**Background**

Owners of private pools want a cordless tracked pool cleaner that they can drop in, leave alone and lift out. It should scrub and vacuum without a cable or hose across the water. We expect to sell 30,000 a year. The maker is a household-appliance firm with its own toolroom, machine shop, plastics moulding and assembly lines. It has regular suppliers of castings, sheet metal, rubber, foam, textiles, electronics, motors, batteries and standard parts.

**Goals**

- Clean floor, walls and waterline, in a strip at least 220 mm wide, at 10 m/min or more.
- Draw at least 14 m³/h of water through a clean filter.
- Hold 2.5 litres of debris, up to 1 kg wet, and keep back grit over 0.2 mm. The owner empties it without tools and without turning the machine over.
- Run for 2 hours on a charge at full power.
- Come upright by itself if it is dropped in upside down.
- Let the owner renew the worn scrubbing surface without tools.

**Constraints**

- At most 550 mm long, 450 mm wide and 320 mm high, and 13 kg dry.
- Lithium-ion supply of 25.2 V nominal, charged by our existing 29.4 V charger. At most 110 W drawn.
- IP68, for pools 2.5 m deep.
- Chlorinated or salted water, and storage in full sun.
- An 8 mm rod must not reach the pump's moving parts, even with the filter taken out.
- A physical lock-off that holds all drives dead in transport, whatever the keys do.
- Shop price about €900, which leaves about €250 for parts and assembly.

The designer's answer:

## What the water asks

At 2.5 m the pressure is 25 kPa. On a dry box of 258 × 146 mm that is 0.025 × 258 × 146 = 940 N on the lid. On land the load is the machine's own 11.4 kg, or 112 N. In the water the weight nearly vanishes, so grip has to come from the pump.

## Layout

| Question | Chosen | Rejected | Why it loses |
|---|---|---|---|
| What stays dry | One sealed box in a flooded hull | A sealed hull | The room between the tracks is about 310 × 450 × 148 mm = 20.6 l. Even less 5 l for the filter and 2 l for the brushes it floats 13.6 kg, to which wheels and tracks add their lift, and the limit is 13 kg |
| Brush drive | Taken from the tracks | Two more gearmotors | 2 × 0.6 kg brings the mass to 12.6 kg, with two more shaft seals and more cost |
| Filter | Basket lifted out at the top | Tray underneath | The owner would have to turn over a dripping machine |
| Pump | Axial | Centrifugal | 3.9 l/s at about 0.3 m head and 2,800 rpm gives a specific speed near 430, which is axial territory |
| Track | Plain elastic loop | Corded belt and tensioner | More pieces on each side, for a rated pull of only 42 N |

Water enters a 160 × 30 mm mouth, lifts a flap, leaves its dirt in the basket, passes round the dry box and goes out at the top. The jet presses the tracks onto the surface.

## Two tracks, two brushes and a pump from three motors

Each rear wheel has an internal ring gear of 72 teeth, module 2, driven by a 14-tooth pinion. A 111 rpm gearmotor gives 111 × 14/72 = 21.6 rpm. With 528 mm of belt per turn that is 11.4 m/min.

The belt turns the front wheel. A second pinion in its ring gear speeds the brush back up to 111 rpm. The fins, 104.6 mm across, move at 0.61 m/s against 0.19 m/s of travel, so they scrub. Each side drives its own brush half.

| Per side | Torque at the wheel |
|---|---|
| Half of 8 N sinking weight, straight up: 4 N × 0.084 m | 0.34 N m |
| Brush, 2.5 N fin pressure (estimate), friction 1: 2.5 × 0.052 × 5.14/0.9 | 0.74 N m |
| Available: 0.038 × 27 × 0.75 × 5.14 × 0.9, rounded down | 3.5 N m |

The rest covers track losses and dirt. At the 7 N m peak the teeth carry 7/0.072 = 97 N. The drive pinion's teeth stand about 43 mm beyond the motor's face, so its hub runs in a bush in the chassis wall, close under the teeth. That keeps most of the side load off the gearhead's bearings.

The wheels turn on plain acetal bushes over 30 mm stubs of the chassis. Even at peak torque, teeth, belt and weight load one with at most 97 + 83 + 28 = 208 N on 30 × 26 mm, or 0.3 MPa, and steel ball bearings would rust. One wheel and one pinion serve all four places.

The TPU loop is moulded 6.3 mm short on 1,152 mm. With 158 mm² of belt and a modulus near 28 MPa, that gives about 24 N in each run. The slack run stays tight up to twice that, 48 N, which covers the rated 42 N only while the loop is new, as TPU under lasting stretch loses more than the spare eighth. The 83 N peak does not stay within it.

## Moving the water

The impeller has three blades of 40 mm pitch, 68.4 mm across, with about 1 mm of tip gap. Without slip it would move 0.040 × 46.7 × 0.0037 m² = 25 m³/h. After losses I estimate 16 m³/h at about 0.22 N m. The motor is rated at 0.23 N m, so the margin is thin: the torque must be measured, and the blades' pitch reduced if it comes out higher. Five vanes above the impeller take out the swirl.

A cage with 36 slots, at most 5.2 mm wide, surrounds the pump. It offers about three times the throat's area, so the guard costs little flow. The gaps in the outlet grille are 6.5 mm at most.

## A filter that leaves by hand

Basket and hood lift out together, held by two magnet pairs with 26 N. The unit seats on the deck alone. A soft lip closes the mouth, so no second hard seat competes with the first. A thumb latch opens the hood. The meshes are 100 µm polyester, with the frames moulded over their edges.

## Upright under water

A foam float sits high in the tail and two more lie in the side panels. The battery lies low, with two steel weights of 35 × 60 × 25 mm beside it, together 0.8 kg. I estimate the centre of buoyancy 7 mm above the centre of mass, and 8 N of sinking weight.

## Materials and processes at 30,000 a year

| Pieces | Material | Process and what it asks |
|---|---|---|
| Chassis, shell, cowl, panels, caps | ASA, for sun | Injection moulding. Slides form the chassis' sides, and the tail's skirt hangs straight so that it releases |
| Hood, lens, sensor windows | Smoked PC | Injection moulding, polished |
| Basket, lid frame, brush cores, deflector, cage | ABS | Injection moulding, drafted |
| Motor box and lid | PC-ABS V0, round the battery | Injection moulding, 3.5 mm walls, ribs against pressure |
| Wheels; impeller | PP-GF30; PA6-GF30 | Injection moulding |
| Pinions, wheel bushes, retainers, latch | Acetal | Injection moulding |
| Pinion bushes | HDPE, unlike the acetal that runs in them | Injection moulding |
| Tracks | TPU | Injected as closed loops |
| Brush mats; seals and flaps | EPDM; silicone | Pressed |
| Scraper, meshes | Silicone, polyester | Die cut |
| Floats | Closed-cell foam | Foamed in shut moulds |
| Brush shafts | Stainless 316 | Turned, flats milled |
| Trim weights | S235, zinc-plated | Sawn, drilled |

Motors, shaft seals, the 7S4P battery, plugs, magnets and screws are bought.

## Wires in a flooded hull

Four jacketed leads leave the box through sealed M8 sockets in its lid, to the panel, the two side sensors and the charging socket. The front sensors plug into the panel. No electric cable crosses a moving joint. Slack inside lets the lid rise 120 mm.

A magnetic cap under the hull opens a reed switch that cuts the power switch.

## Building and opening it

1. Fill the box, close it with 16 screws on its gasket, and screw it into the chassis.
2. Add the side panels, then the shell with its electronics, using eight screws from below.
3. Fit impeller, deflector, cage and cowl from above.
4. Hang the brushes, then add shafts, bushes and pinions.
5. Push on each track together with its two wheels, then retainers and caps.
6. Drop in the filter unit.

The impeller is reached by lifting the filter and undoing two cowl screws, then the deflector's three. A battery change means taking off tracks, brushes and shell, because the brushes cover two of the shell's screws, and then opening the box. That is dealer's work.

## Check against the brief

| Target | Verdict |
|---|---|
| 550 × 450 × 320 mm | Met: 496 × 395 × 273, brush fins unbent |
| 13 kg | Met: 11.4 kg |
| Strip of 220 mm | Scrubbing met: 258 mm, with a 9 mm gap in the middle. Picking up over that width through a 160 mm mouth is to be tested |
| 10 m/min | Met on the floor: 11.4 at the motors' rated speed and 24 V. Under the floor's light load it keeps 10 down to about 24 × 10/11.4 = 21 V, or 3 V a cell |
| 14 m³/h | To be tested; estimate 16, and about 15 when the 110 W cap slows the pump most at the tracks' rated load |
| Floor | To be tested |
| Walls and waterline | Missed on paper. The jet gives 1000 × 0.0044²/0.0037 = 5.2 N, which at friction 0.6 holds 3 N of the 8 N. Less trim weight would help, but costs righting. Before release, more foam high in hull and hood must lift 8 − 2 = 6 N, as a jet of only 14 m³/h would hold 2.5 N. Foam of 0.15 kg/l lifts 8.3 N per litre, so that takes 0.72 l, whose room beside the water's way and place in the trim have to be worked out. At the waterline each 0.1 l of nose that leaves the water brings back 1 N, so the jet must also be faster, within the 110 W, and the climb must be tested up to there. The model still lacks both the added foam and the faster jet |
| 2.5 l, 1 kg | Volume met: 3.2 l. Lifting 1 kg wet to be tested |
| Grit over 0.2 mm | Met by the 100 µm mesh; edges and mouth lip to be tested |
| Emptying from above, no tools | Met: the unit pulls off its magnets' 26 N by hand, and the thumb latch opens it |
| 2 h | To be tested. A new pack gives 262 Wh / 110 W = 2.4 h on paper, electronics included, before ageing |
| 110 W | Met by a cap: all motors at rated current would draw 4.7 A × 25.2 V = 118 W, so the controller reads the battery's voltage and current and slows the pump to hold the whole at 110 W. With 35 W for the tracks and up to 8 W for the electronics, the pump keeps 67 W of its 83 W. Its speed goes with the cube root of that, so it loses 7% |
| Rights itself | To be tested; 7 mm is little. If it turns over too slowly, more of the foam must sit high in the hood |
| Scrubbing surface renewed by hand | To be tested; a slit mat wraps round the core and locks by tabs |
| 29.4 V charger | Met: 7 cells × 4.2 V = 29.4 V. The diode in the charging path leaves the pack slightly short of full |
| IP68 at 2.5 m | To be tested; each box at 0.5 bar |
| Pool water and sun | To be tested. The latch spring is 316, as 304 would rust sooner in salted water |
| 8 mm rod | Met: largest gap 6.5 mm |
| Lock-off | To be tested; the magnet works through about 12 mm |
| €250 | Not costed; parts and assembly must be added up before release. Three motors, plain bushes and shared wheels and pinions serve it |

The cordless track, having no tensioner, may skip teeth at peak torque, and once relaxed at rated torque too. This is still open: the controller must hold each wheel's torque to what the relaxed loop carries (when new, 48 N × 0.084 m = 4 N m), or the loop must be moulded shorter. Neither is in the model yet.

design.py (build123d, millimetres) builds the pieces and their assembly, and ends with product, the parts list, where each made piece names the folder of its shop programs. Its other words: bodies: what moves as one, the first standing still; joins: how the copies of a body hold; joints: a tree, each at 0 in the pose drawn; after: joints that move first; holds_by: the pair that keeps a setting, or hand, or load; stops: copies that meet at the end of a range; couples: gears, screws, belts and cables; rolls: how it runs on the floor; springs: their two ends; cables: drawn only; order: each copy with the way it comes from, and how far; show: about six seconds of the product at work; comes_out: pulls right out; along: threaded on before the wire is fixed; bends: pressed aside as the other moves; limbs: a latch, tab or flap that bends as part of its piece; yearly: how many are made in a year; spec: the ratings, loads, sizes and flows of such a product; drives: what moves each axis; tools: tool points with their payload. Part 1 of 4:

FILE: design.py
"""Cordless tracked pool cleaner. The brush end is the front (-y); the robot's left is +x."""
import functools
import math

from build123d import *


ADD, CUT, KEEP = Mode.ADD, Mode.SUBTRACT, Mode.INTERSECT
SIDES = (-1, 1)  # right, left

# Running gear
AXLE_Y, AXLE_Z = 156, 88
SIDE_X = 155  # outer face of the chassis; wheel parts count their z from here
TRACK_Z = (1.5, 41)
TRACK_TEETH, WHEEL_TEETH = 109, 50
RIB_R, BELT_R, BELT_IN_R, LUG_R, NEUTRAL_R = 88, 85.5, 82.5, 78.5, 84
TRACK_PULL = 1  # the belt is so much tighter than the wheels' teeth, which stretches it with about 25 N
REAR_TURN, FRONT_TURN, BRUSH_TEETH_ON = 8.5, -9.5, (3, 2)
MODULE, RING_TEETH, PINION_TEETH, SHIFT, BACKLASH = 2, 72, 14, 0.3, 0.36
MESH_R = MODULE * (RING_TEETH - PINION_TEETH) / 2
MOTOR_ANGLE, BRUSH_ANGLE = 6, 41  # of the pinions, above and below the line of the axles
MOTOR_Y, MOTOR_Z = AXLE_Y - MESH_R * math.cos(math.radians(MOTOR_ANGLE)), AXLE_Z + MESH_R * math.sin(math.radians(MOTOR_ANGLE))
BRUSH_Y, BRUSH_Z = -AXLE_Y - MESH_R * math.cos(math.radians(BRUSH_ANGLE)), AXLE_Z - MESH_R * math.sin(math.radians(BRUSH_ANGLE))
WHEEL_Z, WEB_Z = (2, 36.5), (18, 21)
TEETH_END = 34.5  # beyond it the wheel's rim is a flange that keeps the track on
PINION_Z, PINION_HUB, PINION_GRIP, DRIVE_HOLE = (4, 14.5), 14.8, 13.5, 20  # teeth; the hub is a journal, and holds so much of its shaft
STUB_D, STUB_Z, BUSH_D = 30, 28, 35
HOOK_R, HOOK_ANGLES = 33, (44, 164, 284)  # the cap's clips lie under the star
STAR = [(27, 3), (55, 102), (70, 120)]  # radius and angle of one arm's corners
STAR_CREST = [(15, -16), (30, 93), (39, 107)]
STAR_PEG_R, STAR_PEG_ANGLES = 50, (51, 171, 291)
CAP_CROWN, CAP_FIELD_R, CAP_SAG, CAP_WALL = 38.4, 71, 1.8, 2.5

# Brush
BRUSH_R, MAT_R, CORE_R, FINS = 52.3, 36, 32.5, 24
FIN_PRESS = BRUSH_R - BRUSH_Z  # the soft fins reach so far below the tracks, and scrub as the floor bends them back
MAT_X, CORE_END, HUB_WEB = (4.5, 129), 126, 2.2
TUNNEL_R, TUNNEL_X = 55, 133
SHAFT_D, SHAFT_FLAT, SHAFT_END = 8, 3, 151  # motor and brush shafts; a flat's distance from the axis
BRUSH_SHAFT_FROM, BRUSH_FLATS = 110, (128, SHAFT_END - PINION_GRIP - 0.2)
CLIP_D, CLIP_GROOVE = 6, (132.5, 133.25)  # for an E-clip DIN 6799
BUSH_EAR, BUSH_BOSS, BUSH_FLOOR = 24, 4.5, -18  # the screw of a pinion's bush, toward the axle, and the end of a brush bush's wide bore
END_THREAD, END_DRILL = 9, 12  # depths of the M4 hole in a shaft's end
HUB_SCREW_R, CORE_GATE_R = 24, 18

# Hull
SHELL_WALL, CHASSIS_WALL = 3, 3.4
DECK_Z, FLOOR_Z = 162, 14
RAIL_R = 82
COVE = [(134, 0), (139, 0.15), (144, 0.5), (149, 1)]  # x, and how far the skin has risen to the rail
HULL_ARCS = [((-AXLE_Y, AXLE_Z, 74, 270, 90), (-AXLE_Y, AXLE_Z, RAIL_R, 270, 90)),  # y, z, radius, from, to: amidships and at the rail
             ((171, 106, 56, 90, 1), (AXLE_Y, AXLE_Z, RAIL_R, 90, 14)),
             ((162, 114, 100, 0, -90), (AXLE_Y, AXLE_Z, RAIL_R, 0, -90))]
TAIL_Y = (228.1, 237.4)
NOSE_SPLIT, BRUSH_GAP_Z = 88, 96
FOREDECK = [(-146, -203, 24), (146, -203, 24), (146, -120), (-146, -120)]
HANDLE = [(-86, -205.5, 5), (86, -205.5, 5), (86, -171, 20), (-86, -171, 20)]
HANDLE_Z, LINER_Z, HANDLE_BLEND = 136, 111, 2
LINER = [(-88.6, -223.4, 6), (88.6, -223.4, 6), (88.6, -168.4, 22), (-88.6, -168.4, 22)]
LINER_NOSE = RAIL_R - SHELL_WALL - 0.15  # the liner's front edge follows the inside of the nose
LINER_BROW = (-219, 131)  # y, z: its front wall ends here, before it runs out to a knife edge
WELL = [(-107, -130, 8), (107, -130, 8), (124, -20, 30), (124, 40), (-124, 40), (-124, -20, 30)]
WELL_Z = 145.5
PANEL_Y, PANEL_CUP = -150, (170, 20)
EYE_X, EYE_Z, EYE_BACK = 111, 127.5, -208
EYE_BARBS = [(1, -217.5), (-1, -229.8)]  # over and under a bezel's funnel, where it leaves the nose's wall
PORT_X, PORT_Z, PORT_Y, PORT_LEAN = 93, 85, 227.35, 0.94
PORT_HOLE, PORT_BORE, PORT_RING = 39, 29.5, (27, 1.5)  # the hole in the tail, the bore of the housing, and the cover's O-ring 27x1.5 ISO 3601
PORT_BEAD, PORT_BEAD_Z = 0.15, -1.3  # a bead in that bore, behind which the O-ring catches
COVER_D, COVER_Z, COVER_PULL = 44, (1.2, 3.6), 8
GRIP_AT, GRIP_HALF, GRIP_LUG, GRIP_BAR, GRIP_SWING = (2.5, 7.1), 17, 5.7, 5.6, 90  # the folding grip's pin on the cover
TOWERS = [(138, 8, 138), (135, -105, 138), (122, 211, 118)]  # the shell's screws: x, y, seat
NOSE_TOWER = (104, -173, 133.5)
SIDE_RIB, SIDE_RIB_ROOT, SIDE_RIB_X, SIDE_RIB_Z = 1.2, 0.8, 144.5, 158  # the ribs that brace the axle stubs: thickness at the top, root radius, inner edge and height
SIDE_RIBS = [(TUNNEL_X, -AXLE_Y - 12, 96), *((x, y, seat - 2) for x, y, seat in TOWERS), *((SIDE_RIB_X, AXLE_Y + off, SIDE_RIB_Z) for off in (-18, 18))]  # x, y, top
RAIL_LIP, RAIL_LIP_X, RAIL_LIP_Z = (1.8, 360), SIDE_X - 3.5, 161  # a lip under each rail backs the top edge of the chassis' side
HEEL_LIP, HEEL_LIP_Y, HEEL_LIP_Z = (260, 2.6), TAIL_Y[0] - SHELL_WALL - 1.1, (36, 46)  # a lip on the heel backs the tail's skirt
LIP_LEAD_IN = 0.7  # on both, for closing the shell
MOUTH_Y, MOUTH = -77, (160, 30)
SEAL_NECK, SEAL_PRESS = 8, 0.7  # the floor's hole is so much wider all round for the mouth's seal, and its lip is bent so far
SCRAPER_Y, SCRAPER_X, SCRAPER_HEIGHT = -45, 120, 12
DRAIN_Y, DRAIN_STUD_Y, DRAIN_STUDS, DRAIN_X = 204, 190, (-35, 0, 35), 47.5
HEEL_X, HEEL_Y, HEEL_Z, HEEL_SINK = (62, 128), 176, 35, 0.6  # two sunk fields low on the tail
HANGER_Y = -134
HANGER_SCREWS = [(-13, HANGER_Y), (13, HANGER_Y)]
CAP_AT, CAP_D, CAP_DEPTH = (105, 98), 24, 5  # seat of the magnetic cap under the hull
TOP_FLOAT_Y, TOP_FLOAT_Z, TOP_FLOAT_R = (50, 190), (168, 220), 62

# Side panel; u runs forward
PANEL_FACE, PANEL_SKIN, PANEL_ARC = 39, 3, 84
PANEL_FOOT, PANEL_TOP = 10, 166  # the track's lugs pass over these edges
PANEL_SCREWS = [(-55, 84), (-8, 142), (80, 150)]  # under the band
PANEL_PIN, PANEL_SEAT = (45, 36), 14
DISH_RIM = [(74, 120, 3), (-13, 120, 43), (-50, 71, 118), (-65, 30.4, 2), (96, 18.2, 1.5), (49, 61, 78)]  # the hollow field between band, sill and front wheel
DISH_FLOOR, DISH_DEPTH = [(54, 109, 3), (-8, 109, 33), (-40, 65, 105), (-48, 43, 2), (60, 35, 1.5), (28, 66, 44)], 7
BAND_HOOKS, BAND_CATCH = [(25, 155, 1), (-62, 110, 1), (68, 128, -1), (-75, 34, -1)], 29  # u, height and the way its barb points; where it catches
BAND_PEGS = [(55, 155), (2, 155)]  # the second stands in a slot
SIDE_EYE, NOTCH_Z = (43.5, 129.5), 156  # its lead lies in a notch of the chassis' side
FLOAT_AT, FLOAT = (8, 82), (102, 71, 27)

# Hood, cowl and ramp. Rings run from the centre line round the left side: x, y, z.
SEAM_Y, SEAM_LEAN, SEAM_GAP = 24, 0.24, 0.4  # at the deck
LIP_Z, LIP_Y, LIP_RISE = 202, -144, 0.17
PUMP_Y, GRILLE_D, TOP_Z, TOP_FALL = 94, 72, 263.5, 3
GRILLE_BARBS, GRILLE_CATCH = (90, 210, 330), -3.1  # midway between the spokes, where the outer ring gives; they catch under the cowl's skin
HOOD_FLANGE = [(-113, -136, 2), (113, -136, 2), (135, 8, 30), (135, 40), (-135, 40), (-135, 8, 30)]
BELL = [(163, [(0, -135.7), (41, -134.8), (75, -130), (99, -113), (116, -81), (126, -42), (130, -5), (132, 28), (130, 62)]),  # height, plan
        (172, [(0, -134), (39, -132), (70, -123), (93, -107), (112, -78), (123, -41), (126, -5), (127, 28), (125, 62)]),
        (185, [(0, -132.5), (37, -129), (66, -119), (89, -104), (108, -76), (119, -40), (122, -5), (121, 28), (118, 62)]),
        (200, [(0, -132), (36, -127.5), (64, -117.5), (86, -102.5), (104, -74), (115, -39), (118, -4), (115, 29), (111, 62)]),
        (216, [(0, -131.5), (35, -127), (62, -116.5), (83, -100.5), (101, -72), (111, -38), (113, -4), (109, 30), (104, 62)]),
        (232, [(0, -131), (34, -126), (60, -114), (79, -97), (96, -69), (105, -36), (107, -3), (103, 31), (98, 62)]),
        (248, [(0, -130), (33, -124), (57, -110), (75, -93), (89, -65), (96, -34), (98, -2), (96, 31), (92, 62)]),
        (260, [(0, -128), (31, -121), (53, -105), (69, -87), (79, -60), (84, -32), (86, -2), (85, 31), (80, 62)]),
        (272, [(0, -125), (29, -117), (48, -99), (60, -79), (66, -55), (68, -30), (69, -2), (62, 31), (50, 62)])]
COLLAR_Y, COLLAR_Z, COLLAR_RISE = -134, 181, 0.6  # a slanted plane through the collar, which parts the scoop from the waist
SCOOP = [[(0, -140, 187), (38, -135, 189), (68, -124, 195), (91, -108, 205), (104, -88, 215), (109, -72, 222), (110, -62, 227), (113, -55, 230), (119, -50, 232), (132, -38, 236)],  # shelf, cove and wall
         [(0, -132, 189), (36, -127, 191), (64, -117, 197), (85, -102.5, 207), (96, -85, 217), (99, -70, 224), (100, -59, 229), (104, -52, 233), (112, -47, 235), (130, -38, 238)],
         [(0, -126.5, 191), (34, -121.5, 193), (59.5, -112, 199), (78, -98, 209), (87, -82, 219), (89, -68, 226), (90, -57, 231), (95, -49, 235), (106, -45, 238), (128, -38, 241)],
         [(0, -123, 195), (32.5, -118, 197), (56, -108.5, 204), (72.5, -95, 214), (80.5, -80, 224), (83, -67, 231), (84.5, -55, 236), (90, -47, 240), (103, -43, 243), (126, -38, 246)],
         [(0, -123, 201), (32.5, -118, 203), (55.5, -108.5, 212), (71, -95, 223), (79, -79.5, 233), (82, -66, 240), (84, -54, 245), (89, -46, 249), (102, -42, 252), (125, -38, 254)],
         [(0, -127, 208), (33.5, -121, 211), (56, -110, 221), (70.5, -95, 233), (78.5, -79, 243), (81.5, -66, 251), (83.5, -53.5, 256), (88.5, -45.5, 259), (101, -41.5, 262), (124, -38, 264)],
         [(0, -131, 214), (34.5, -124, 218), (56.5, -111.5, 229), (70, -95, 242), (78, -78.5, 252), (81, -66, 260), (83, -53, 265), (88, -45, 268), (100, -41, 271), (123, -38, 273)]]
WAIST = [[(0, -143, 165.5), (42, -141, 166.5), (75, -131, 171), (99, -112, 177), (116, -83, 185), (126, -58, 191)],  # floor, cove and wall
         [(0, -135, 167), (40, -133, 168), (71, -124, 173), (93, -107, 179), (109, -80, 187), (119, -58, 193)],
         [(0, -126, 169), (37, -123.5, 170), (65, -115, 175), (87, -101, 181), (103, -78, 189), (113, -58, 195)],
         [(0, -120.5, 172.5), (34, -117, 173.5), (60, -109, 178.5), (82, -97, 185), (98, -76, 193), (108, -58, 199)],
         [(0, -119, 179), (33, -115, 180), (58, -106, 185), (79, -95, 192), (95, -75, 200), (105, -58, 206)],
         [(0, -118.5, 192), (33, -114.5, 195), (57, -105, 202), (77, -93, 210), (92, -74, 218), (102, -58, 224)]]
WAIST_ROOF, WAIST_FALL = [(0, 187), (36, 189), (64, 195), (85, 205), (100, 217), (125, 243)], 4  # x, z ahead of the hood; it falls toward the back, for draft
WAIST_END = ((-99, 182), (-107, 203))  # y, z of its slanting ends
CROWN_X = (0, 30, 60, 85, 112, 140)
CROWN = [(-146, (183, 181, 178, 175, 172, 170)), (-127, (208, 206, 203, 201, 199, 198)), (-105, (230, 229, 227, 226, 226, 226)), (-80, (246, 244, 243, 244, 245, 245)),
         (-52, (259, 256, 255, 256, 258, 258)), (-22, (266, 263.5, 262.5, 264.5, 266, 266)), (8, (268, 267, 266, 267.5, 269, 269)), (38, (267, 266.5, 266, 265.5, 264, 263)),
         (68, (265, 264.5, 264, 262, 260, 258))]  # y, heights
FIN = [(-136, 234, 200), (-105, 249.5, 231), (-76, 260, 248), (-47, 266.5, 260), (-16, 269.5, 266), (18, 269, 267.5)]  # y, top, foot
FIN_HALF, FIN_ENDS, STRIP = 5, (-128.5, 17), 1.5
BEAK = [(200, -116), (221, -117), (231, -121), (240, -128), (256, -144), (280, -170)]  # z, y of the ridge's nose, which overhangs
STRIP_PEGS = (-121, -102, -65, -28)
POCKET_X, POCKET_Y, POCKET_Z = 50, (-2, 18), (248, 263)
COWL_LIP = [(0, 153), (32, 149), (60, 136), (82, 112), (93, 87), (98, 61), (100, 35), (100, 8)]
COWL = [[(0, 151, 256.5), (31, 147, 256.5), (58, 134, 254.5), (79, 110, 252.5), (90, 86, 249.5), (95, 61, 246.5), (96, 35, 244.5), (96, 8, 241.5)],
        [(0, 147, 259.5), (29, 143, 259.5), (54, 130, 259), (73, 107, 258), (83, 84, 257), (87, 60, 256), (89, 35, 255), (89, 8, 254)],
        [(0, 141, 260.6), (26, 137, 260.8), (48, 126, 261.2), (63, 105, 261.6), (71, 83, 262), (75, 60, 262.4), (76, 35, 263), (76, 8, 263.6)]]
COWL_TOP = [(0, 134), (22, 131), (39, 121), (50, 103), (55, 82), (57, 60), (58, 35), (58, 8)]
RAMP = [[(0, 226.8, 105), (38, 226.8, 105), (72, 226.6, 105), (94, 222.5, 105), (106, 206, 105), (126, 140, 105), (140, 70, 105), (141, 8, 105)],
        [(0, 225.8, 133), (38, 225.5, 133), (72, 224.2, 133), (94, 219, 133), (105, 204, 133), (124, 140, 133), (136, 70, 133), (137, 8, 133)],
        [(0, 221, 156), (38, 220, 156), (72, 216, 156), (93, 209, 156), (103, 196, 156), (119, 136, 156), (130, 68, 156), (132, 8, 156)],
        [(0, 211, 176), (38, 209, 176), (72, 201, 176), (92, 189, 176), (101, 172, 176), (113, 122, 176), (122, 64, 176), (125, 8, 176)],
        [(0, 194, 195), (37, 191, 195), (69, 179, 195), (90, 161, 195), (100, 139, 195), (108, 102, 195), (115, 56, 195), (118, 8, 195)],
        [(0, 177, 211), (35, 173, 211), (65, 159, 211), (87, 137, 211), (98, 112, 211), (104, 83, 210), (109, 47, 209), (112, 8, 207)],
        [(0, 164, 227), (33, 160, 226), (62, 146, 225), (84, 122, 224), (96, 96, 223), (101, 70, 221), (105, 40, 219), (107, 8, 216)],
        [(0, 156, 240), (32, 152, 239), (61, 139, 237), (83, 115, 235), (94, 89, 232), (99, 63, 229), (102, 36, 226), (103, 8, 222)]]
RAMP_BLEND = 14  # its foot runs into deck and tail with this radius
COWL_SCREW, COWL_TAB, HATCH_R, COWL_TOE = (62, 35.5), 2.8, 54.6, 150.2  # two tabs under the hood and a hook at the tail hold the cowl over the pump's hatch
HOOD_SCREWS, HOOD_SEAT = [(112, 8), (108, -46)], 178

# Filter unit
BASKET_X, BASKET_Y, BASKET_Z, BASKET_WALL, BASKET_DRAFT = 98, (-106, 19), (20, 159), 2, 1.2
BASKET_SLANT, WINDOW_ROWS, WINDOW_FRONT = 15, ((32, 84), (90, 143)), -58  # its rear wall falls forward; with the lid's roof it holds 3.2 l
POST_HALF, POST_RIB, POST_FLANGE, POST_FRONT, POST_FOOT = 9.9, 2.8, 4, -122, 58  # the two channel posts at its front corners
DUCT_Z, FLAP_STUDS, FLAP_ROOT, FLAP_SWING = 70, (-60, 0, 60), -7, 60
MAGNET, MAGNET_AT, MAGNET_GAP, MAGNET_SKIN = (10, 5), (92, -119), (150, 150.5), 1.2
HINGE_X, HINGE_Y, HINGE_Z, HOOD_SWING = 76, 26, 153, 188  # open, the hood rests on the back of the basket
LATCH_Y, LATCH_Z, LATCH_HALF, LATCH_SWING, LATCH_WEB = -116, 143, 24.5, 13, 1.25
BUTTON_D, BUTTON_DOWN, SPRING_DOWN = 26, 32, 14
SPRING_D, SPRING_WIRE, SPRING_FITTED, SPRING_FREE = 5.9, 0.6, 9.4, 13.5
FILTER_LIFT = 245
LID_WINDOWS, LID_LEAN = (-52, 0, 52), 18
MESH, MESH_LAP = 0.3, 4  # the frames are moulded over so much of the mesh's edge

# Motor box and pump
BOX_X, BOX_Y, BOX_Z, BOX_WALL, BOX_DRAFT = 129, (40, 186), (22, 122), 3.5, 0.7
BOX_FLANGE, GROOVE_Z = 13, 119.2
BOX_FEET = [(105, 62), (105, 164)]
WEIGHT, WEIGHT_SHIFT, WEIGHT_HOLE = (35, 60, 25), -19.5, 10  # a trim weight stands over each rear foot
LID_RIBS, LID_RIB_HEIGHT = (58, 87, 114), 14
LID_SCREWS = [(x, y) for x in (-100, -50, 0, 50, 100) for y in (BOX_Y[0] - 8.8, BOX_Y[1] + 8.8)] + [(s * (BOX_X + 8.8), y) for s in SIDES for y in (62, 128, 168)]
LID_TOP = BOX_Z[1] + BOX_WALL
MOTOR_X, MOTOR_PAD_X, MOTOR_SEAL_X = 121, 129.4, 128.8
PILOT_D, MOTOR_PCD, PUMP_PCD = 25, 35, 38.9  # the faces of a 42 mm planetary gearhead and a 57 mm motor, each with four M4
SEAL_D, SEAL_H, SEAL_SEAT, SHAFT_WAY, WAY_FLAT = 16, 7, 4, 14.2, 6
PUMP_FACE, PUMP_SHAFT = 187, 35
COLUMN_R, COLUMN_ANGLES, DUCT_FOOT, DUCT_FLANGE = 43, (90, 210, 330), 200, 2.5
CAGE_R, CAGE_WALL, CAGE_LEAN, CAGE_RING, CAGE_BARS, CAGE_SLOT = 48.5, 2.1, 2.8, 4, 36, 5.2
THROAT_D, IMPELLER_D, BLADE_PITCH, BLADE_SPAN, BLADE_Z = 70, 68.4, -40, 100, -5
BLADE_CAMBER, BLADE_EDGE, BLADE_THICK = 0.8, 0.9, (3, 1.3)  # a blade's hollow, the land on its two edges, and its thickness between them at root and tip
VANE_ANGLES, VANE_Z, VANE_SWEEP, VANE_THICK = range(18, 360, 72), (35, 62), 20, (1.5, 2.4)  # the deflector's vanes: foot and top, and how far the foot is turned to meet the swirl
LID_SOCKETS = {"right sensor": (-100, 58, 201), "left sensor": (100, 58, -21), "panel": (73, 58, -25), "charger": (100, 160, 90)}  # x, y, and the way its angled plug points
PLUG_REACH, PLUG_Z, SOCKET_THREAD = 22, 19.5, 11
ELECTRODES, ELECTRODE_Z, TURRET_D = [(-87, 127), (-87, 160)], 160, 19
TAG, TAG_REACH, TAG_DROP = 0.8, 7, 11
BATTERY, BATTERY_Y = (136, 134, 40), 113
BATTERY_PAD, BATTERY_PAD_X = (100, 14, 5), 60  # squeezed to 3.5
TRAY_Z, TRAY_SCREWS = (69, 71.5), [(78, 58), (78, 168)]
BOARD, BOARD_Y, BOARD_Z, BOARD_HOLES = (200, 56), 152, 76, [(-94, -22), (94, -22), (-94, 22), (94, 22)]
REED_AT = (CAP_AT[0], CAP_AT[1] - 8)  # off the magnet's axis, where its field runs along the blades
PANEL_BOARD, PANEL_BOARD_Z, PANEL_RESIN_Z = (165.6, 15.6), 158.4, 152.4
KEYS, KEY_PAD = [(x, 1) for x in (-52, -37, 37, 52)], (10, 3)  # a pad of conductive foam, squeezed to 2, brings each touch key up to the lens
EYE, EYE_BOARD, EYE_LEAD = (24, 13), (20.4, 9.4), -2.9
EYE_LEDGE, EYE_CHIP, EYE_PORTS = -3.2, (0, 0.9), 1.7  # the board's face; its sensor, and half the distance from emitter to receiver
SOCKETS = {"battery": (-90, 141), "right motor": (-29, 133), "pump": (0, 133), "left motor": (29, 133), "right sensor": (-13, 173), "left sensor": (6, 173), "panel": (23, 173),
           "charger": (-93, 160), "reed": (93, 143), "electrodes": (93, 160)}  # on the main board
PANEL_LEAD, PANEL_SOCKET_X = (62, 0), 75  # on the panel board: the lead from the main board, and a socket for each front sensor
LEAD_D = 3.5

PIN_HOLE, PIN_WAY = 2.98, 4  # for a knurled 3 mm pin, and where it only passes
LEAST = 0.6  # draft of seats and cored holes
GATE_SINK = 0.8  # room for a gate's scar at a face that seats
PILOT = {3.5: 2.9, 4.2: 3.5}  # mouths of the holes for thread-forming screws
CLEAR = {3.5: 3.9, 4.2: 4.6}


# Features that the pieces share

def polar(radius, angle, about=(0, 0)):
    return about[0] + radius * math.cos(math.radians(angle)), about[1] + radius * math.sin(math.radians(angle))


def both(places):
    """Each place on the right and on the left."""
    return [(side * x, *rest) for x, *rest in places for side in SIDES]


def span(u0, u1, v0, v1, radius=0):
    return [(u0, v0, radius), (u1, v0, radius), (u1, v1, radius), (u0, v1, radius)]


def oblong(width, height, radius=0, at=(0, 0)):
    return span(at[0] - width / 2, at[0] + width / 2, at[1] - height / 2, at[1] + height / 2, radius)


def outline(corners, inset=0.0):
    """A closed wire through corners (u, v) or (u, v, radius), moved inward by inset."""
    if sum(a[0] * b[1] - a[1] * b[0] for a, b in zip(corners, corners[1:] + corners[:1])) < 0:
        corners = corners[::-1]
    points, bends, edges = [Vector(*c[:2]) for c in corners], [], []
    for k, corner in enumerate(corners):
        come, go = (points[k] - points[k - 1]).normalized(), (points[(k + 1) % len(points)] - points[k]).normalized()
        turn, inward = math.atan2(come.cross(go).Z, come.dot(go)), Vector(0, 0, 1).cross(come + go).normalized()
        tip, hand = points[k] + inward * (inset / math.cos(turn / 2)), math.copysign(1, turn)
        radius = max(corner[2] - hand * inset, 0.2) if corner[2:] and corner[2] else 0
        reach = radius * abs(math.tan(turn / 2))
        bends.append((tip - come * reach, tip + inward * (hand * radius * (1 / math.cos(turn / 2) - 1)), tip + go * reach))
    for bend, after in zip(bends, bends[1:] + bends[:1]):
        edges += ([Edge.make_three_point_arc(*bend)] if bend[0] != bend[2] else []) + [Edge.make_line(bend[2], after[0])]
    return Wire(edges)


def drafted(shape, start, end, draft=1.0, plane=Plane.XY, inset=0.0):
    """Corners, or a function that gives a wire for an inset, extruded from start to end; it narrows toward end by the draft."""
    wire = shape if callable(shape) else functools.partial(outline, shape)
    if not draft:
        return Solid.extrude(plane.offset(start) * Face(wire(inset)), plane.z_dir * (end - start))
    return Solid.make_loft([plane.offset(start) * wire(inset), plane.offset(end) * wire(inset + abs(end - start) * math.tan(math.radians(draft)))], ruled=True)


def pad(shape, start, end, draft=1.0, plane=Plane.XY, inset=0.0, mode=ADD):
    """Adds, cuts or keeps a drafted extrusion."""
    add(drafted(shape, start, end, draft, plane, inset), mode=mode)


def pads(shapes, start, end, draft=1.0, plane=Plane.XY, inset=0.0, mode=ADD):
    add([drafted(shape, start, end, draft, plane, inset) for shape in shapes], mode=mode)


def cone(d, start, end, draft=1.0, at=(0, 0), plane=Plane.XY):
    base = Plane(plane.from_local_coords((at[0], at[1], start)), plane.x_dir, plane.z_dir * math.copysign(1, end - start))
    height = abs(end - start)
    return Solid.make_cone(d / 2, d / 2 - height * math.tan(math.radians(draft)), height, base) if draft else Solid.make_cylinder(d / 2, height, base)


def posts(d, start, end, draft=1.0, at=((0, 0),), plane=Plane.XY, mode=ADD):
    """Round bosses or holes of diameter d at start, which narrow toward end."""
    add([cone(d, start, end, draft, place, plane) for place in at], mode=mode)


def holes(d, start, end, draft=0.0, at=((0, 0),), plane=Plane.XY):
    posts(d, start, end, draft, at, plane, CUT)


def rounded(solid, radius, end):
    """A solid with the edges of its lowest (0) or highest (-1) face rounded."""
    return solid.fillet(radius, solid.faces().sort_by(Axis.Z)[end].edges())


def turned(corners, mode=ADD):
    """A section (radius, z) revolved about z."""
    revolve(Plane.XZ * Face(outline(corners)), Axis.Z, mode=mode)


def flatted(d, flat):
    """The outline of a shaft with one flat, for pad()."""
    def wire(inset):
        r, f = d / 2 - inset, flat - inset
        half = math.sqrt(r * r - f * f)
        return Wire([Edge.make_three_point_arc((f, half), (-r, 0), (f, -half)), Edge.make_line((f, -half), (f, half))])
    return wire


def double_flat(d, flat):
    """The outline of a shaft with two opposite flats, for pad()."""
    def wire(inset):
        r, f = d / 2 - inset, flat - inset
        half = math.sqrt(r * r - f * f)
        return Wire([edge for s in SIDES for edge in (Edge.make_line((s * f, -s * half), (s * f, s * half)), Edge.make_three_point_arc((s * f, s * half), (0, s * r), (-s * f, s * half)))])
    return wire


def gear(teeth, root, tip, play):
    """The outline of involute teeth at 20 degrees, with one tooth on +x, for pad()."""
    pressure = math.radians(20)
    pitch = MODULE * teeth / 2
    base = pitch * math.cos(pressure)
    involute = lambda r: math.tan(a := math.acos(min(base / r, 1))) - a
    thick = MODULE * (math.pi / 2 + 2 * SHIFT * math.tan(pressure)) + play

    def wire(inset):
        low, high, edges = root - inset, tip - inset, []
        radii = [low + (high - low) * k / 4 for k in range(5)]
        halves = [math.degrees(thick / 2 / pitch + involute(pitch) - involute(r) - inset / base) for r in radii]
        for k in range(teeth):
            mid, step = 360 * k / teeth, 360 / teeth
            up, down = ([polar(r, mid + hand * half) for r, half in zip(radii, halves)] for hand in (-1, 1))
            edges += [Edge.make_spline(up, parameters=list(range(5))), Edge.make_three_point_arc(up[-1], polar(high, mid), down[-1]), Edge.make_spline(down[::-1], parameters=list(range(5))),
                      Edge.make_three_point_arc(down[0], polar(low, mid + step / 2), polar(low, mid + step - halves[0]))]
        return Wire(edges)
    return wire


def between(values):
    """The values with one more between each two, on a curve that never overshoots them."""
    rates = [b - a for a, b in zip(values, values[1:])]
    slopes = [rates[0], *(2 * p * q / (p + q) if p * q > 0 else 0 for p, q in zip(rates, rates[1:])), rates[-1]]
    return [v for a, b, p, q in zip(values, values[1:], slopes, slopes[1:]) for v in (a, (a + b) / 2 + (p - q) / 8)] + [values[-1]]


def flowing(rings, wall=0.0, shut=False, floor=None, skirts=()):
    """A smooth solid through half rings, mirrored about x = 0; the first and last are flat, or go on straight to the two heights in skirts. With wall: the room inside,
    which runs past both ends, or stops a wall short of the last if that is shut. floor: the height at which upright rings are closed."""
    columns = [[Vector(*p) for p in zip(*(between(list(axis)) for axis in zip(*column)))] for column in zip(*rings)]
    rows = [[Vector(-p.X, p.Y, p.Z) for p in row[:0:-1]] + list(row) for row in zip(*columns)]
    steps = [sum((row[k + 1] - row[k]).length for row in rows) / len(rows) for k in range(len(rows[0]) - 1)]
    marks, middle = [sum(steps[:k]) for k in range(len(steps) + 1)], len(steps) // 2
    if wall:
        curves = [Edge.make_spline(row, parameters=marks) for row in rows]
        normals = [[curves[i].tangent_at(p).cross(rows[min(i + 1, len(rows) - 1)][k] - rows[max(i - 1, 0)][k]).normalized() for k, p in enumerate(row)] for i, row in enumerate(rows)]
        row = rows[len(rows) // 2]
        way = math.copysign(wall, normals[len(rows) // 2][middle].dot(Vector(0, 0, -1) if floor else Vector(0, row[0].Y - row[middle].Y, 0)))
        inner = [[p + n * way for p, n in zip(*pair)] for pair in zip(rows, normals)]
        for end, near, past in () if skirts else ((0, 1, 1), (-1, -2, -wall if shut else 1)):
            out = Vector(1, 0, 0).cross(rows[end][0] - rows[end][middle]).normalized()
            out *= math.copysign(1, out.dot(rows[end][0] - rows[near][0]))
            runs = [out if past < 0 else p - q for p, q in zip(rows[end], rows[near])]
            inner[end] = [p + run * ((past - (p - rows[end][middle]).dot(out)) / run.dot(out)) for p, run in zip(inner[end], runs)]
        rows = inner

    def ring(row):
        back = [row[-1], *([Vector(p.X, p.Y, floor) for p in (row[-1], row[0])] if floor else []), row[0]]
        return Wire([Edge.make_spline(row, parameters=marks), *(Edge.make_line(a, b) for a, b in zip(back, back[1:]))])

    if not skirts:
        return Solid.make_loft([ring(row) for row in rows])
    faces = list(Shell.make_loft([ring(row) for row in rows]).faces())
    for row, z in zip((rows[0], rows[-1]), skirts):
        end = [Vector(p.X, p.Y, z) for p in row]
        faces += [*Shell.make_loft([ring(row), ring(end)], ruled=True).faces(), Face(ring(end))]
    return Solid(Shell(faces))


def lip(y):
    """Height of the slanted plane on which the cowl sits."""
    return LIP_Z + LIP_RISE * (y - LIP_Y)


def on_lip(plan, height=0):
    return [(x, y, lip(y) + height) for x, y in plan]


def seam(side, gap=0.0):
    """All that lies before (-1) or behind (1) the leaning seam between hood and cowl."""
    line = [(SEAM_Y + side * gap + SEAM_LEAN * (z - DECK_Z), z) for z in (100, 300)]
    return drafted([*line, (side * 300, 300), (side * 300, 100)], -200, 200, 0, Plane.YZ)


def hull_arcs(rise):
    return [[a + (b - a) * rise for a, b in zip(amidships, rail)] for amidships, rail in HULL_ARCS]


def heel_top(rise, wall):
    """y and z of the edge on which the tail's skirt meets the heel."""
    (y, z, radius, *_), reach = hull_arcs(rise)[2], TAIL_Y[0] + (TAIL_Y[1] - TAIL_Y[0]) * rise - wall
    return reach, z - math.sqrt((radius - wall) ** 2 - (reach - y) ** 2)


def below_split():
    """All that lies under the line on which the shell meets the chassis: at the tail it runs along the heel's edge."""
    line = [(x, heel_top(rise, CHASSIS_WALL)[1] + 0.5) for x, rise in COVE]
    line += [(260, line[-1][1]), (260, -60)]
    tail = drafted([*((-x, z) for x, z in line[::-1]), *line], 0, 320, 0, AFT)
    return tail + drafted([(-320, -60), (60, -60), (60, 30), (-20, NOSE_SPLIT), (-320, NOSE_SPLIT)], -260, 260, 0, Plane.YZ)


LIP_PLANE = Plane((0, LIP_Y, LIP_Z), (1, 0, 0), (0, -LIP_RISE, 1))
TOP_PLANE = Plane(Pos(0, PUMP_Y, TOP_Z) * Rot(-TOP_FALL, 0, 0))
AFT = Plane((0, 0, 0), (-1, 0, 0), (0, 1, 0))  # looks along +y; its u is -x


# The skin: with wall, each gives the room inside it

def hull_section(x, rise, wall):
    arcs = []
    for y, z, radius, first, last in hull_arcs(rise):
        first = math.degrees(math.asin((heel_top(rise, wall)[1] - z) / (radius - wall))) if last < 0 else first
        arcs.append([(x, *polar(radius - wall, angle, (y, z))) for angle in (first, (first + last) / 2, last)])
    return Wire([edge for arc, after in zip(arcs, arcs[1:] + arcs[:1]) for edge in (Edge.make_three_point_arc(*arc), Edge.make_line(arc[-1], after[0]))])


@functools.cache
def hull(wall=0.0):
    """Deck, floor and tail between two raised rails, with the round nose."""
    end = SIDE_X + bool(wall)
    with BuildPart() as nose:
        posts(2 * (RAIL_R - wall), -end, end, 0, [(-AXLE_Y, AXLE_Z)], Plane.YZ)
        pad(span(-200, 200, -165, 0), -10, 200, 0, mode=CUT)
        for way in SIDES:
            pad(FOREDECK, AXLE_Z + way * 50, AXLE_Z + way * 90, -20, inset=-wall, mode=CUT)
        if not wall:  # the crest that the hand grips
            fillet(nose.edges().filter_by(Axis.X).filter_by_position(Axis.Y, -220, -190).sort_by(Axis.Z)[-1], HANDLE_BLEND)
    with BuildPart() as body:
        add(Solid.extrude(Face(hull_section(-COVE[0][0], 0, wall)), (2 * COVE[0][0], 0, 0)))
        for side in SIDES:
            add(Solid.make_loft([hull_section(side * x, rise, wall) for x, rise in COVE]))
            add(Solid.extrude(Face(hull_section(side * COVE[-1][0], 1, wall)), (side * (end - COVE[-1][0]), 0, 0)))
        add(nose.part)
    return body.part


@functools.cache
def ramp(wall=0.0):
    """The slope that rises from the tail to the cowl, blended into the deck round it."""
    half = COVE[-2][0]
    with BuildPart() as body:
        add([flowing([*RAMP, on_lip(COWL_LIP)], wall, shut=True), Solid.extrude(Face(hull_section(-half, 0, wall)), (2 * half, 0, 0))])
        add(seam(1), mode=KEEP)
        slope = body.faces().filter_by(GeomType.BSPLINE).sort_by(SortBy.AREA)[-1]
        fillet([edge for edge in slope.edges() if edge.bounding_box().max.Z < DECK_Z + 1], RAMP_BLEND + wall)
    return body.part


@functools.cache
def cowl(wall=0.0):
    top = [(x, y, TOP_Z - math.tan(math.radians(TOP_FALL)) * (y - PUMP_Y)) for x, y in COWL_TOP]
    return flowing([on_lip(COWL_LIP), *COWL, top], wall, shut=True) & seam(1, wall)


def scoop(wall=0.0):
    """The deep cove between the collar and the crown's edge, which ends in a teardrop on each flank."""
    line = [(y, COLLAR_Z + COLLAR_RISE * (y - COLLAR_Y) - wall) for y in (-160, SCOOP[0][-1][1] - 1 + wall / 2)]
    return drafted([*line, *((y, 290) for y, _ in line[::-1])], -118, 118, 0, Plane.YZ) - flowing(SCOOP, wall, skirts=(150, 300))


def waist(wall=0.0):
    """The recess under the collar."""
    (low_y, low_z), (high_y, high_z) = WAIST_END
    arches = []
    for y in (-150, -60):
        drop = (y + 150) * math.tan(math.radians(WAIST_FALL))
        roof = [(side * x, y, z - drop + wall * (1 + x / 300)) for side, half in ((-1, WAIST_ROOF[:0:-1]), (1, WAIST_ROOF)) for x, z in half]
        sides = [roof[-1], (roof[-1][0], y, 155), (roof[0][0], y, 155), roof[0]]
        arches.append(Wire([Edge.make_spline(roof), *(Edge.make_line(a, b) for a, b in zip(sides, sides[1:]))]))
    ends = [(low_y + (high_y - low_y) * (z - low_z) / (high_z - low_z), z) for z in (160, 230)]
    return (Solid.make_loft(arches, ruled=True) & drafted([*ends, (-145, 230), (-145, 160)], -120, 120, 0, Plane.YZ, -wall)) - flowing(WAIST, wall, skirts=(150, 260))


@functools.cache
def dome(wall=0.0):
    """The hood: a bell under a crested crown, less the scoop over the collar and the waist under it."""
    with BuildPart() as body:
        add(flowing([[(x, y, z) for x, y in plan] for z, plan in BELL], wall))
        add(flowing([[(x, y, z) for x, z in zip(CROWN_X, heights)] for y, heights in CROWN], wall, floor=150), mode=KEEP)
        add(scoop(wall), mode=CUT)
        add(waist(wall), mode=CUT)
    return body.part


def fin_top(y):
    line = Edge.make_spline([(0, at, top) for at, top, _ in FIN])
    return line.intersect(Plane.XZ.offset(-y))[0].Z


@functools.cache
def fin(wall=0.0):
    """The ridge along the crown, with hollow flanks and a beak."""
    wires = []
    for y, top, foot in FIN:
        height, half = top - foot, FIN_HALF - wall
        flanks = [[(side * x, y, z - wall) for x, z in ((half, top), (half + 0.3 + height / 25, top - height / 2), (half + 1 + height / 5, foot + height / 10), (half + 2.5 + height / 2, foot - 1.2 - height / 12))] for side in SIDES]
        keel = [(x, y, z - 5 * wall) for x, _, z in (flanks[0][-1], flanks[1][-1])] if wall else []
        under = [flanks[0][-1], *keel, flanks[1][-1]]
        wires.append(Wire([Edge.make_spline(flanks[0], parameters=[0, 1, 2, 3]), *(Edge.make_line(a, b) for a, b in zip(under, under[1:])),
                           Edge.make_spline(flanks[1][::-1], parameters=[0, 1, 2, 3]), Edge.make_line(flanks[1][0], flanks[0][0])]))
    tail = 4 if wall else 30
    plans = [Plane.XY.offset(z) * outline([(-30, tail), (-30, nose + 22), (-6, nose, 5), (6, nose, 5), (30, nose + 22), (30, tail)], 1.2 * wall) for z, nose in BEAK]
    return Solid.make_loft(wires) & Solid.make_loft(plans)


# Hull

def tunnel(wall=0.0):
    """The brush's room, open below; with wall, the housing round it."""
    radius, back = TUNNEL_R + wall, BRUSH_Y + TUNNEL_R + wall
    with BuildPart() as room:
        with BuildSketch(Plane.YZ):
            with BuildLine():
                arc = CenterArc((BRUSH_Y, BRUSH_Z), radius, 2, 178)
                Polyline(arc @ 1, (BRUSH_Y - radius, -20), (back + 2.4, -20), arc @ 0)
            make_face()
        extrude(amount=150, both=True)
        pad(span(-TUNNEL_X - 2 - wall, TUNNEL_X + 2 + wall, -300, 0), -20, 120, 0.9, mode=KEEP)
    return room.part


def eye_funnel(side, wall=0.0):
    """The hollow of a front window; with wall, its outside."""
    return Solid.make_loft([Plane.XZ.offset(-y) * outline(oblong(width, height, radius, (side * EYE_X, EYE_Z)), -wall)
                            for y, width, height, radius in ((-240, 39, 21, 4), (EYE_BACK + 0.5 * (wall != 2), EYE[0] + 0.4, EYE[1] + 0.4, 1.5))], ruled=True)


def tower(x, y, seat, grow=0.0):
    """A hollow screw tower that stands on the floor: its outside (grow = 2.2) or its bore."""
    return cone(9.6 + 2 * grow, seat - 3 + 3 * grow / 2.2, 0, -1, (x, y))


def tower_places():
    return both(TOWERS + [NOSE_TOWER])


def brush_seat(side):
    """The tapered hole for a brush bush, through the side wall and the tunnel's end."""
    return cone(22, side * SIDE_X, side * (TUNNEL_X - 1), LEAST, (BRUSH_Y, BRUSH_Z), Plane.YZ)


def bush_screws(side):
    """The places of the brush bush's and the drive bush's screw on the chassis' side, seen from outside."""
    return [(side * y, z) for y, z in (polar(BUSH_EAR, BRUSH_ANGLE, (BRUSH_Y, BRUSH_Z)), polar(BUSH_EAR, -MOTOR_ANGLE, (MOTOR_Y, MOTOR_Z)))]


def side_wall(side):
    """The chassis' side with its axle stubs and the panel's bosses."""
    face = Plane((side * SIDE_X, 0, 0), (0, side, 0), (side, 0, 0))
    hubs, bosses = [(u, AXLE_Z) for u in (-AXLE_Y, AXLE_Y)], [(-side * u, z) for u, z in PANEL_SCREWS + [PANEL_PIN]]
    with BuildPart() as wall:
        add(Solid.extrude(Face(hull_section(side * SIDE_X, 1, SHELL_WALL + 0.2)), (-side * 5, 0, 0)))
        pad(span(-151.2, 151.2, -300, 300), 0, 180, -0.55, mode=CUT)
        posts(STUB_D, 0, STUB_Z, 0.55, hubs, face)
        add([cone(STUB_D - 5, STUB_Z, 0, 0.55, hub, face) - cone(9.2, 0, STUB_Z, 0.55, hub, face)
             - [drafted(oblong(*size, 0, hub), 0, STUB_Z - 5, 0.55, face) for size in ((30, 1.9), (1.9, 30))] for hub in hubs], mode=CUT)
        holes(PILOT[4.2], STUB_Z, -5, 0.55, hubs, face)
        posts(8.2, 0, PANEL_SEAT, 1, bosses, face)
        holes(PILOT[3.5], PANEL_SEAT, 0, LEAST, bosses, face)
        posts(8.2, 0, BUSH_BOSS, 1, bush_screws(side), face)
        holes(PILOT[3.5], BUSH_BOSS, -5, LEAST, bush_screws(side), face)
        holes(DRIVE_HOLE, 1, -5, 0, [(side * MOTOR_Y, MOTOR_Z)], face)
        pad(oblong(12, LEAD_D + 0.2, 0, (side * SIDE_X, -SIDE_EYE[0])), NOTCH_Z - LEAD_D / 2 - 0.1, 170, -1, mode=CUT)
    return wall.part

def mouth():
    return oblong(*MOUTH, 6, (0, MOUTH_Y))


def heel_field(side):
    edges = side * HEEL_X[0], side * HEEL_X[1]
    return heel_band(-HEEL_SINK, 1, -90, 0, SIDE_X) & drafted(span(*edges, -20, HEEL_Z, 12), -240, -170, 0, Plane.XZ, 0.2) & drafted(span(*edges, HEEL_Y, 260, 12), 0, 50, 0)


@functools.cache
def make_chassis():
    groove = oblong(2 * SCRAPER_X - 0.4, 1.6, 0, (0, SCRAPER_Y))
    with BuildPart() as inside:
        pad(oblong(*HEEL_LIP, 0, (0, HEEL_LIP_Y)), *HEEL_LIP_Z, 3)
        chamfer(inside.edges().group_by(Axis.Z)[-1].sort_by(Axis.Y)[-1], LIP_LEAD_IN)
        pads([span(side * 95.9, side * 122, y - 1.1, y + 1.1) for side in SIDES for y in (-90, -35)], FLOOR_Z, 48, 0.55)  # ramps that lead the basket home
        pads([span(x - 1.1, x + 1.1, *ends) for x in (-50, 50) for ends in ((-128, -103.9), (-13.5, 6))], FLOOR_Z, 48, 0.55)
        pad(span(-95, 95, -103, -14.4), 36, 52, -32, mode=CUT)
        posts(15, FLOOR_Z, BOX_Z[0], 2, both(BOX_FEET))
        posts(8, FLOOR_Z, 29, 1, HANGER_SCREWS)
        for x, y, top in SIDE_RIBS:  # they tie each side to the tunnel, the towers and the floor
            pads([span(side * x, side * (SIDE_X - 2), y - SIDE_RIB / 2, y + SIDE_RIB / 2) for side in SIDES], top, 0, -0.52)
        sockets = [cone(14, seat, seat + 2, 1, (x, y)) - cone(9.4, seat, seat + 2, -10, (x, y)) for x, y, seat in both(TOWERS)]  # they pilot the shell's bosses
        add([tunnel(CHASSIS_WALL), *sockets, *(tower(*place, grow=2.2) for place in tower_places())])
        add(hull(SHELL_WALL + 0.15), mode=KEEP)
    with BuildPart() as chassis:
        add(hull(0) & below_split())
        add([hull(CHASSIS_WALL), *(heel_field(side) for side in SIDES)], mode=CUT)
        add([*inside.part.solids(), *(side_wall(side) for side in SIDES)])
        add([tunnel(), *(brush_seat(side) for side in SIDES), *(tower(*place) for place in tower_places())], mode=CUT)
        add([*(cone(CLEAR[4.2], 100, 150, 0, place[:2]) for place in tower_places()), *(cone(10, FLOOR_Z - 1, BOX_Z[0] - 3, 2, at) for at in both(BOX_FEET)),
             *(cone(PILOT[3.5], FLOOR_Z, 26.5, LEAST, at) for at in HANGER_SCREWS), drafted(mouth(), FLOOR_Z - 1, BASKET_Z[0], 1, inset=-SEAL_NECK)], mode=CUT)
        add([*(cone(CLEAR[4.2], FLOOR_Z, BOX_Z[0], 0, at) for at in both(BOX_FEET)), *(drafted(slot, 14, 34, 2) for slot in drain_slots()),
             *(cone(3, 10, 25, 0, (x, DRAIN_STUD_Y)) for x in DRAIN_STUDS)], mode=CUT)
        add([drafted(groove, FLOOR_Z, AXLE_Z - RAIL_R, 0.6, inset=-2.6) - drafted(groove, FLOOR_Z, AXLE_Z - RAIL_R, -0.6),
             cone(CAP_D + 5, FLOOR_Z, FLOOR_Z - CAP_DEPTH, 2, CAP_AT) - cone(CAP_D, FLOOR_Z, FLOOR_Z - CAP_DEPTH, -LEAST, CAP_AT)])
        upright = [edge for edge in chassis.edges() if edge.bounding_box().size.Z > 70 and SIDE_X - 4 < abs(edge.center().X) < SIDE_X - 2]
        fillet([edge for edge in upright if any(abs(edge.center().Y - y) < 3 for _, y, _ in SIDE_RIBS)], SIDE_RIB_ROOT)
    return chassis.part


def make_mouth_seal():
    """Snaps into the floor like a grommet. The basket bends its lip down and the suction draws it up, so the filter unit seats on the deck alone."""
    neck, top, tip = SEAL_NECK, FLOOR_Z + CHASSIS_WALL, BASKET_Z[0] + SEAL_PRESS
    section = [(neck - 2.5, FLOOR_Z - 1.8), (neck - 0.3, FLOOR_Z - 1.8), (neck + 0.7, FLOOR_Z - 0.8), (neck + 0.7, FLOOR_Z), (neck, FLOOR_Z), (neck, top), (neck + 1.5, top), (neck + 1.5, top + 1.4),
               (neck - 1.5, top + 1.4), (3, tip), (0.6, tip), (0.6, tip - 1), (neck - 2.5, top + 0.2)]
    with BuildPart() as seal:
        sweep(Plane.YZ * Face(outline([(MOUTH_Y + MOUTH[1] / 2 + out, z) for out, z in section])), outline(mouth()))
    return seal.part


def make_magnetic_cap():
    """A soft plug that sticks in its seat; z = 0 is the seat's rim."""
    rim, top = CAP_D / 2 + 0.25, CAP_DEPTH - 0.2
    with BuildPart() as cap:
        turned([(0, -2), (rim + 4, -2, 1), (rim + 4, 0), (rim, 0), (rim, top - 1), (rim - 1, top), (0, top)])
        holes(MAGNET[0] + 0.1, top, top - MAGNET[1])
    return cap.part


def drain_slots():
    return [oblong(27, 12, 2, (x, DRAIN_Y)) for x in (-30, 0, 30)]


def panel_slot():
    return oblong(*PANEL_CUP, 3, (0, PANEL_Y))


def shell_bosses():
    return both(TOWERS + [(*NOSE_TOWER[:2], HANDLE_Z)])


def well():
    """The opening for the filter unit."""
    return drafted(WELL, DECK_Z + 1, WELL_Z - 1, 3) & seam(-1, -2)


def brush_gap(front):
    """The opening in the nose over the brushes; its ends lean, so that the mould's halves can shut there."""
    return drafted([(-TUNNEL_X - 2, 70), (TUNNEL_X + 2, 70), (TUNNEL_X, BRUSH_GAP_Z, 4), (-TUNNEL_X, BRUSH_GAP_Z, 4)], 220, front, 0, Plane.XZ)


def cowl_tabs(low, high, draft):
    x, y = COWL_SCREW
    return [drafted([(side * (x - 4.5), y + 8), (side * (x - 4.5), y - 4.5, 4), (side * (x + 4.5), y - 4.5, 4), (side * (x + 4.5), y + 8)], low, high, draft) for side in SIDES]


def under_lip(depth):
    return drafted(span(-150, 150, 0, 400), 0, -depth, 0, LIP_PLANE)


@functools.cache
def make_shell():
    screws, screw_z, grip = both([COWL_SCREW]), lip(COWL_SCREW[1]), drafted(HANDLE, 172, HANDLE_Z - 1, 1, inset=-0.12)
    hatch = [(-HATCH_R, 30), (HATCH_R, 30), (HATCH_R, PUMP_Y + HATCH_R, HATCH_R - 0.5), (-HATCH_R, PUMP_Y + HATCH_R, HATCH_R - 0.5)]
    with BuildPart() as inside:
        pads([oblong(*RAIL_LIP, 0, (side * RAIL_LIP_X, 0)) for side in SIDES], 170, RAIL_LIP_Z, LEAST)
        chamfer([inside.edges().group_by(Axis.Z)[0].sort_by(Axis.X)[end] for end in (0, -1)], LIP_LEAD_IN)
        pad(HANDLE, 165, HANDLE_Z, 1, inset=-SHELL_WALL)
        add(drafted(WELL, 161, WELL_Z, 3, inset=-SHELL_WALL) - drafted(span(-140, 140, 19, 60), 140, 165, 2))
        add([cone(8.8, seat, 165, -0.7, (x, y)) for x, y, seat in shell_bosses()])
        pads([span(side * 85.4, side * 88.2, -222, -202.5) for side in SIDES], 156, HANDLE_Z, LEAST)  # cheeks that close the grip's ends over the liner
        pads([oblong(2.2, 12, 0, (side * (SIDE_X - 3.7), -SIDE_EYE[0])) for side in SIDES], 170, NOTCH_Z + LEAD_D / 2 + 0.2, LEAST)  # tongues over the side sensors' leads
        add(hull(1), mode=KEEP)
    with BuildPart() as shell:
        add([hull(0) - below_split(), ramp(0)])
        add([hull(SHELL_WALL), ramp(SHELL_WALL)], mode=CUT)
        add([*inside.part.solids(), *(tab & under_lip(SHELL_WALL) for tab in cowl_tabs(220, 240, 0)), *(cone(7.8, screw_z - 1, screw_z - 14, 1, at) for at in screws)])
        add([brush_gap(245), grip, well(),
             drafted(panel_slot(), DECK_Z + 1, DECK_Z - 4, 0, inset=-0.2), *(eye_funnel(side, 2.15) for side in SIDES), cone(PORT_HOLE, 215, 235, 0, (-PORT_X, PORT_Z), AFT),
             drafted(hatch, 258, 222, 0)], mode=CUT)
        add([*(drafted([(x - 6.6, -131), (x + 6.6, -131), (x + 6.6, y + 6.6, 5), (x - 6.6, y + 6.6, 5)], WELL_Z, MAGNET_GAP[0], 2) for x, y in both([MAGNET_AT])),
             *(cone(12.8, WELL_Z, MAGNET_GAP[0] - MAGNET[1] - 1.8, 2, at) for at in both([MAGNET_AT]))])  # shelves for the basket's magnets, which its hollow posts run past
        add([*(cone(PILOT[4.2], seat, seat + 21 - 2 * (y < -150), LEAST, (x, y)) for x, y, seat in shell_bosses()), *(cone(PILOT[3.5], screw_z + 1, screw_z - 12, LEAST, at) for at in screws),
             *(cone(MAGNET[0] + 0.25, MAGNET_GAP[0], MAGNET_GAP[0] - MAGNET[1], LEAST, at) for at in both([MAGNET_AT]))], mode=CUT)
        fillet([edge for edge in shell.edges().filter_by_position(Axis.Y, -206, -170) if edge.bounding_box().min.Z > HANDLE_Z + 2 and grip.distance_to(edge @ 0.5) < 0.001], HANDLE_BLEND)
    return shell.part


def make_top_float():
    """Closed-cell foam high in the tail, which rights the robot under water; the pump stands in its slot."""
    with BuildPart() as foam:
        add(ramp(SHELL_WALL))
        pad(span(-150, 150, *TOP_FLOAT_Y), *TOP_FLOAT_Z, 2, mode=KEEP)
        pad(span(-TOP_FLOAT_R, TOP_FLOAT_R, -50, PUMP_Y + TOP_FLOAT_R, TOP_FLOAT_R - 0.5), *TOP_FLOAT_Z[::-1], 2, mode=CUT)
    return foam.part


def toe_top():
    """Height of the cowl's hook, just under the edge of the hatch."""
    return lip(PUMP_Y + HATCH_R) - SHELL_WALL - 0.3


def at_barbs(section, arc):
    """A section (radius, z) turned through a short arc at each of the grille's barbs."""
    return [Rot(0, 0, angle - arc / 2) * Solid.revolve(Plane.XZ * Face(outline(section)), arc, Axis.Z) for angle in GRILLE_BARBS]


@functools.cache
def make_cowl():
    seat, edge, hooks = lip(COWL_SCREW[1]) + COWL_TAB, PUMP_Y + HATCH_R, (-5.8, 0, 5.8)
    with BuildPart() as inside:
        pads([span(x - 1.4, x + 1.4, edge - 4, 155) for x in hooks], 261, 247, 0.6)
        add(under_lip(20), mode=CUT)
        posts(GRILLE_D + 6, -1, -4, 3, plane=TOP_PLANE)
        add(cowl(1), mode=KEEP)
    toe = [(edge - 3.8, 253), (edge - 3.6, toe_top() - 2.4), (COWL_TOE - 1, toe_top() - 2.4), (COWL_TOE, toe_top() - 1.4), (COWL_TOE, toe_top() - 0.05), (edge - 0.9, toe_top()), (edge - 0.9, 253)]
    with BuildPart() as hook:
        pads([span(x - 1.25, x + 1.25, 140, 160) for x in hooks], 253, 242, 0.6)
        pad(toe, -10, 10, 0, Plane.YZ, mode=KEEP)
    with BuildPart() as piece:
        add(cowl(0))
        add(cowl(SHELL_WALL), mode=CUT)
        add([*inside.part.solids(), *hook.part.solids(), *(tab - under_lip(20) for tab in cowl_tabs(seat - 5, seat, 1))])
        holes(CLEAR[3.5], seat - 5, seat, 0, both([COWL_SCREW]))
        holes(GRILLE_D + 0.4, 1, -2, 4, plane=TOP_PLANE)
        holes(GRILLE_D - 4, TOP_Z + 2, TOP_Z - 10, 0, [(0, PUMP_Y)])
        rim = GRILLE_D / 2
        add([TOP_PLANE * gap for gap in at_barbs([(rim - 4, -1), (rim, -1), (rim, GRILLE_CATCH), (rim + 4, GRILLE_CATCH), (rim + 4, -5), (rim - 4, -5)], 13)], mode=CUT)
    return piece.part


def make_grille():
    """Snaps into the cowl, and is prised out at the flat on its rim. Under a hand's push its middle comes to rest on the deflector."""
    rim, catch = GRILLE_D / 2 - 0.1, GRILLE_CATCH - 0.05
    with BuildPart() as grille:
        posts(2 * rim, 0, -2, 0)
        holes(66, 0, -2)
        for radius in (11, 19, 26.5):
            turned([(radius - 1, 0), (radius + 1, 0), (radius + 0.9, -4), (radius - 0.9, -4)])
        posts(7, 0, -4, 1.5)
        with PolarLocations(0, 3, 270):
            pad(span(1.5, 33.5, -1, 1), 0, -4, 1.5)
        add(at_barbs([(rim - 1.5, -2), (rim, -2), (rim, catch), (rim + 0.55, catch), (rim + 0.55, catch - 0.3), (rim - 0.2, -4.4), (rim - 1.4, -4.4)], 10))
        pad(oblong(20, 2 * GATE_SINK, 0, (0, -rim)), 0, -2, 0, mode=CUT)
    return grille.part


def make_handle_liner():
    with BuildPart() as liner:
        pad(LINER, HANDLE_Z, LINER_Z, 2)
        for side in SIDES:
            pad([(side * 84, -192), (side * 111, -180, 5), (side * 111, -166, 5), (side * 62, -166, 2), (side * 62, -172)], HANDLE_Z, NOSE_TOWER[2], 2)
        add(rounded(drafted(LINER, HANDLE_Z + 1, LINER_Z + 2.5, 2, inset=2.45), 1.2, 0), mode=CUT)
        add(nose_barrel(LINER_NOSE), mode=KEEP)
        pad(span(-90, 90, -230, LINER_BROW[0]), LINER_BROW[1], HANDLE_Z, 0, mode=CUT)
        holes(CLEAR[4.2], 130, 140, 0, both([NOSE_TOWER[:2]]))
    return liner.part


def make_control_lens():
    top = DECK_Z + 2.2
    with BuildPart() as lens:
        pad([(-108, -163, 5), (108, -163, 5), (112.5, -138, 1), (-112.5, -138, 1)], DECK_Z, top, 3)
        pad(panel_slot(), DECK_Z, 152, 1)
        pad(panel_slot(), 152, PANEL_BOARD_Z + 1.6, 1, inset=1.7, mode=CUT)
        pad(panel_slot(), PANEL_BOARD_Z + 1.6, DECK_Z, 1, inset=3.4, mode=CUT)  # leaves a ledge all round; the board is bonded to it and dams the resin
    return lens.part


def nose_barrel(radius):
    return cone(2 * radius, -150, 150, 0, (-AXLE_Y, AXLE_Z), Plane.YZ)


def make_eye_bezel():
    """Snaps into the nose by a barb on each of the funnel's long walls."""
    with BuildPart() as rim:
        pad(oblong(41, 24, 5, (EYE_X, EYE_Z)), 215, 240, 0, Plane.XZ)
        add(nose_barrel(RAIL_R), mode=CUT)
    with BuildPart() as barbs:
        for way, y in EYE_BARBS:
            box = (eye_funnel(1, 2) & Face(Plane.XZ.offset(-y) * outline(oblong(60, 60, 0, (EYE_X, EYE_Z))))).bounding_box()
            wall = EYE_Z + way * box.size.Z / 2
            pad([(y + along, wall + way * up) for along, up in ((-2, -1), (-2, 0.55), (1.5, 0.55), (4.5, -0.7), (4.5, -1))], EYE_X - 3, EYE_X + 3, 0, Plane.YZ)
        add(nose_barrel(RAIL_R - SHELL_WALL - 0.1), mode=KEEP)
    with BuildPart() as bezel:
        add([eye_funnel(1, 2), rim.part, *barbs.part.solids()])
        add(nose_barrel(RAIL_R + 1), mode=KEEP)
        add(eye_funnel(1), mode=CUT)
    return bezel.part


def make_eye_housing():
    """Its closed end is the window, on z = 0."""
    with BuildPart() as housing:
        pad(oblong(*EYE, 1.3), -4, 0, 1)
        pad(oblong(EYE[0] + 5, EYE[1] + 5, 2), -5.5, -4, 1)
        pad(oblong(*EYE, 1.3), -5.5, -11, 1)
        pad(oblong(EYE[0] - 2.8, EYE[1] - 2.8, 0.5), -11, EYE_LEDGE, 0.6, mode=CUT)
        pad(oblong(*EYE_BOARD, 1.5), EYE_LEDGE, -1.3, 1, inset=1, mode=CUT)  # leaves a ledge all round; the board is bonded to it and dams the resin
    return housing.part


def make_eye_baffle():
    """Covers the sensor and presses on the window, so that no light passes from emitter to receiver inside; z = 0 lies on the board."""
    with BuildPart() as baffle:
        pad(oblong(7.6, 5, 1), 0, 2.1, 2)
        pad(oblong(5.3, 3.3), 0, 1.1, 2, mode=CUT)
        holes(1.7, 1.1, 2.1, 0, both([(EYE_PORTS, 0)]))
    return baffle.part
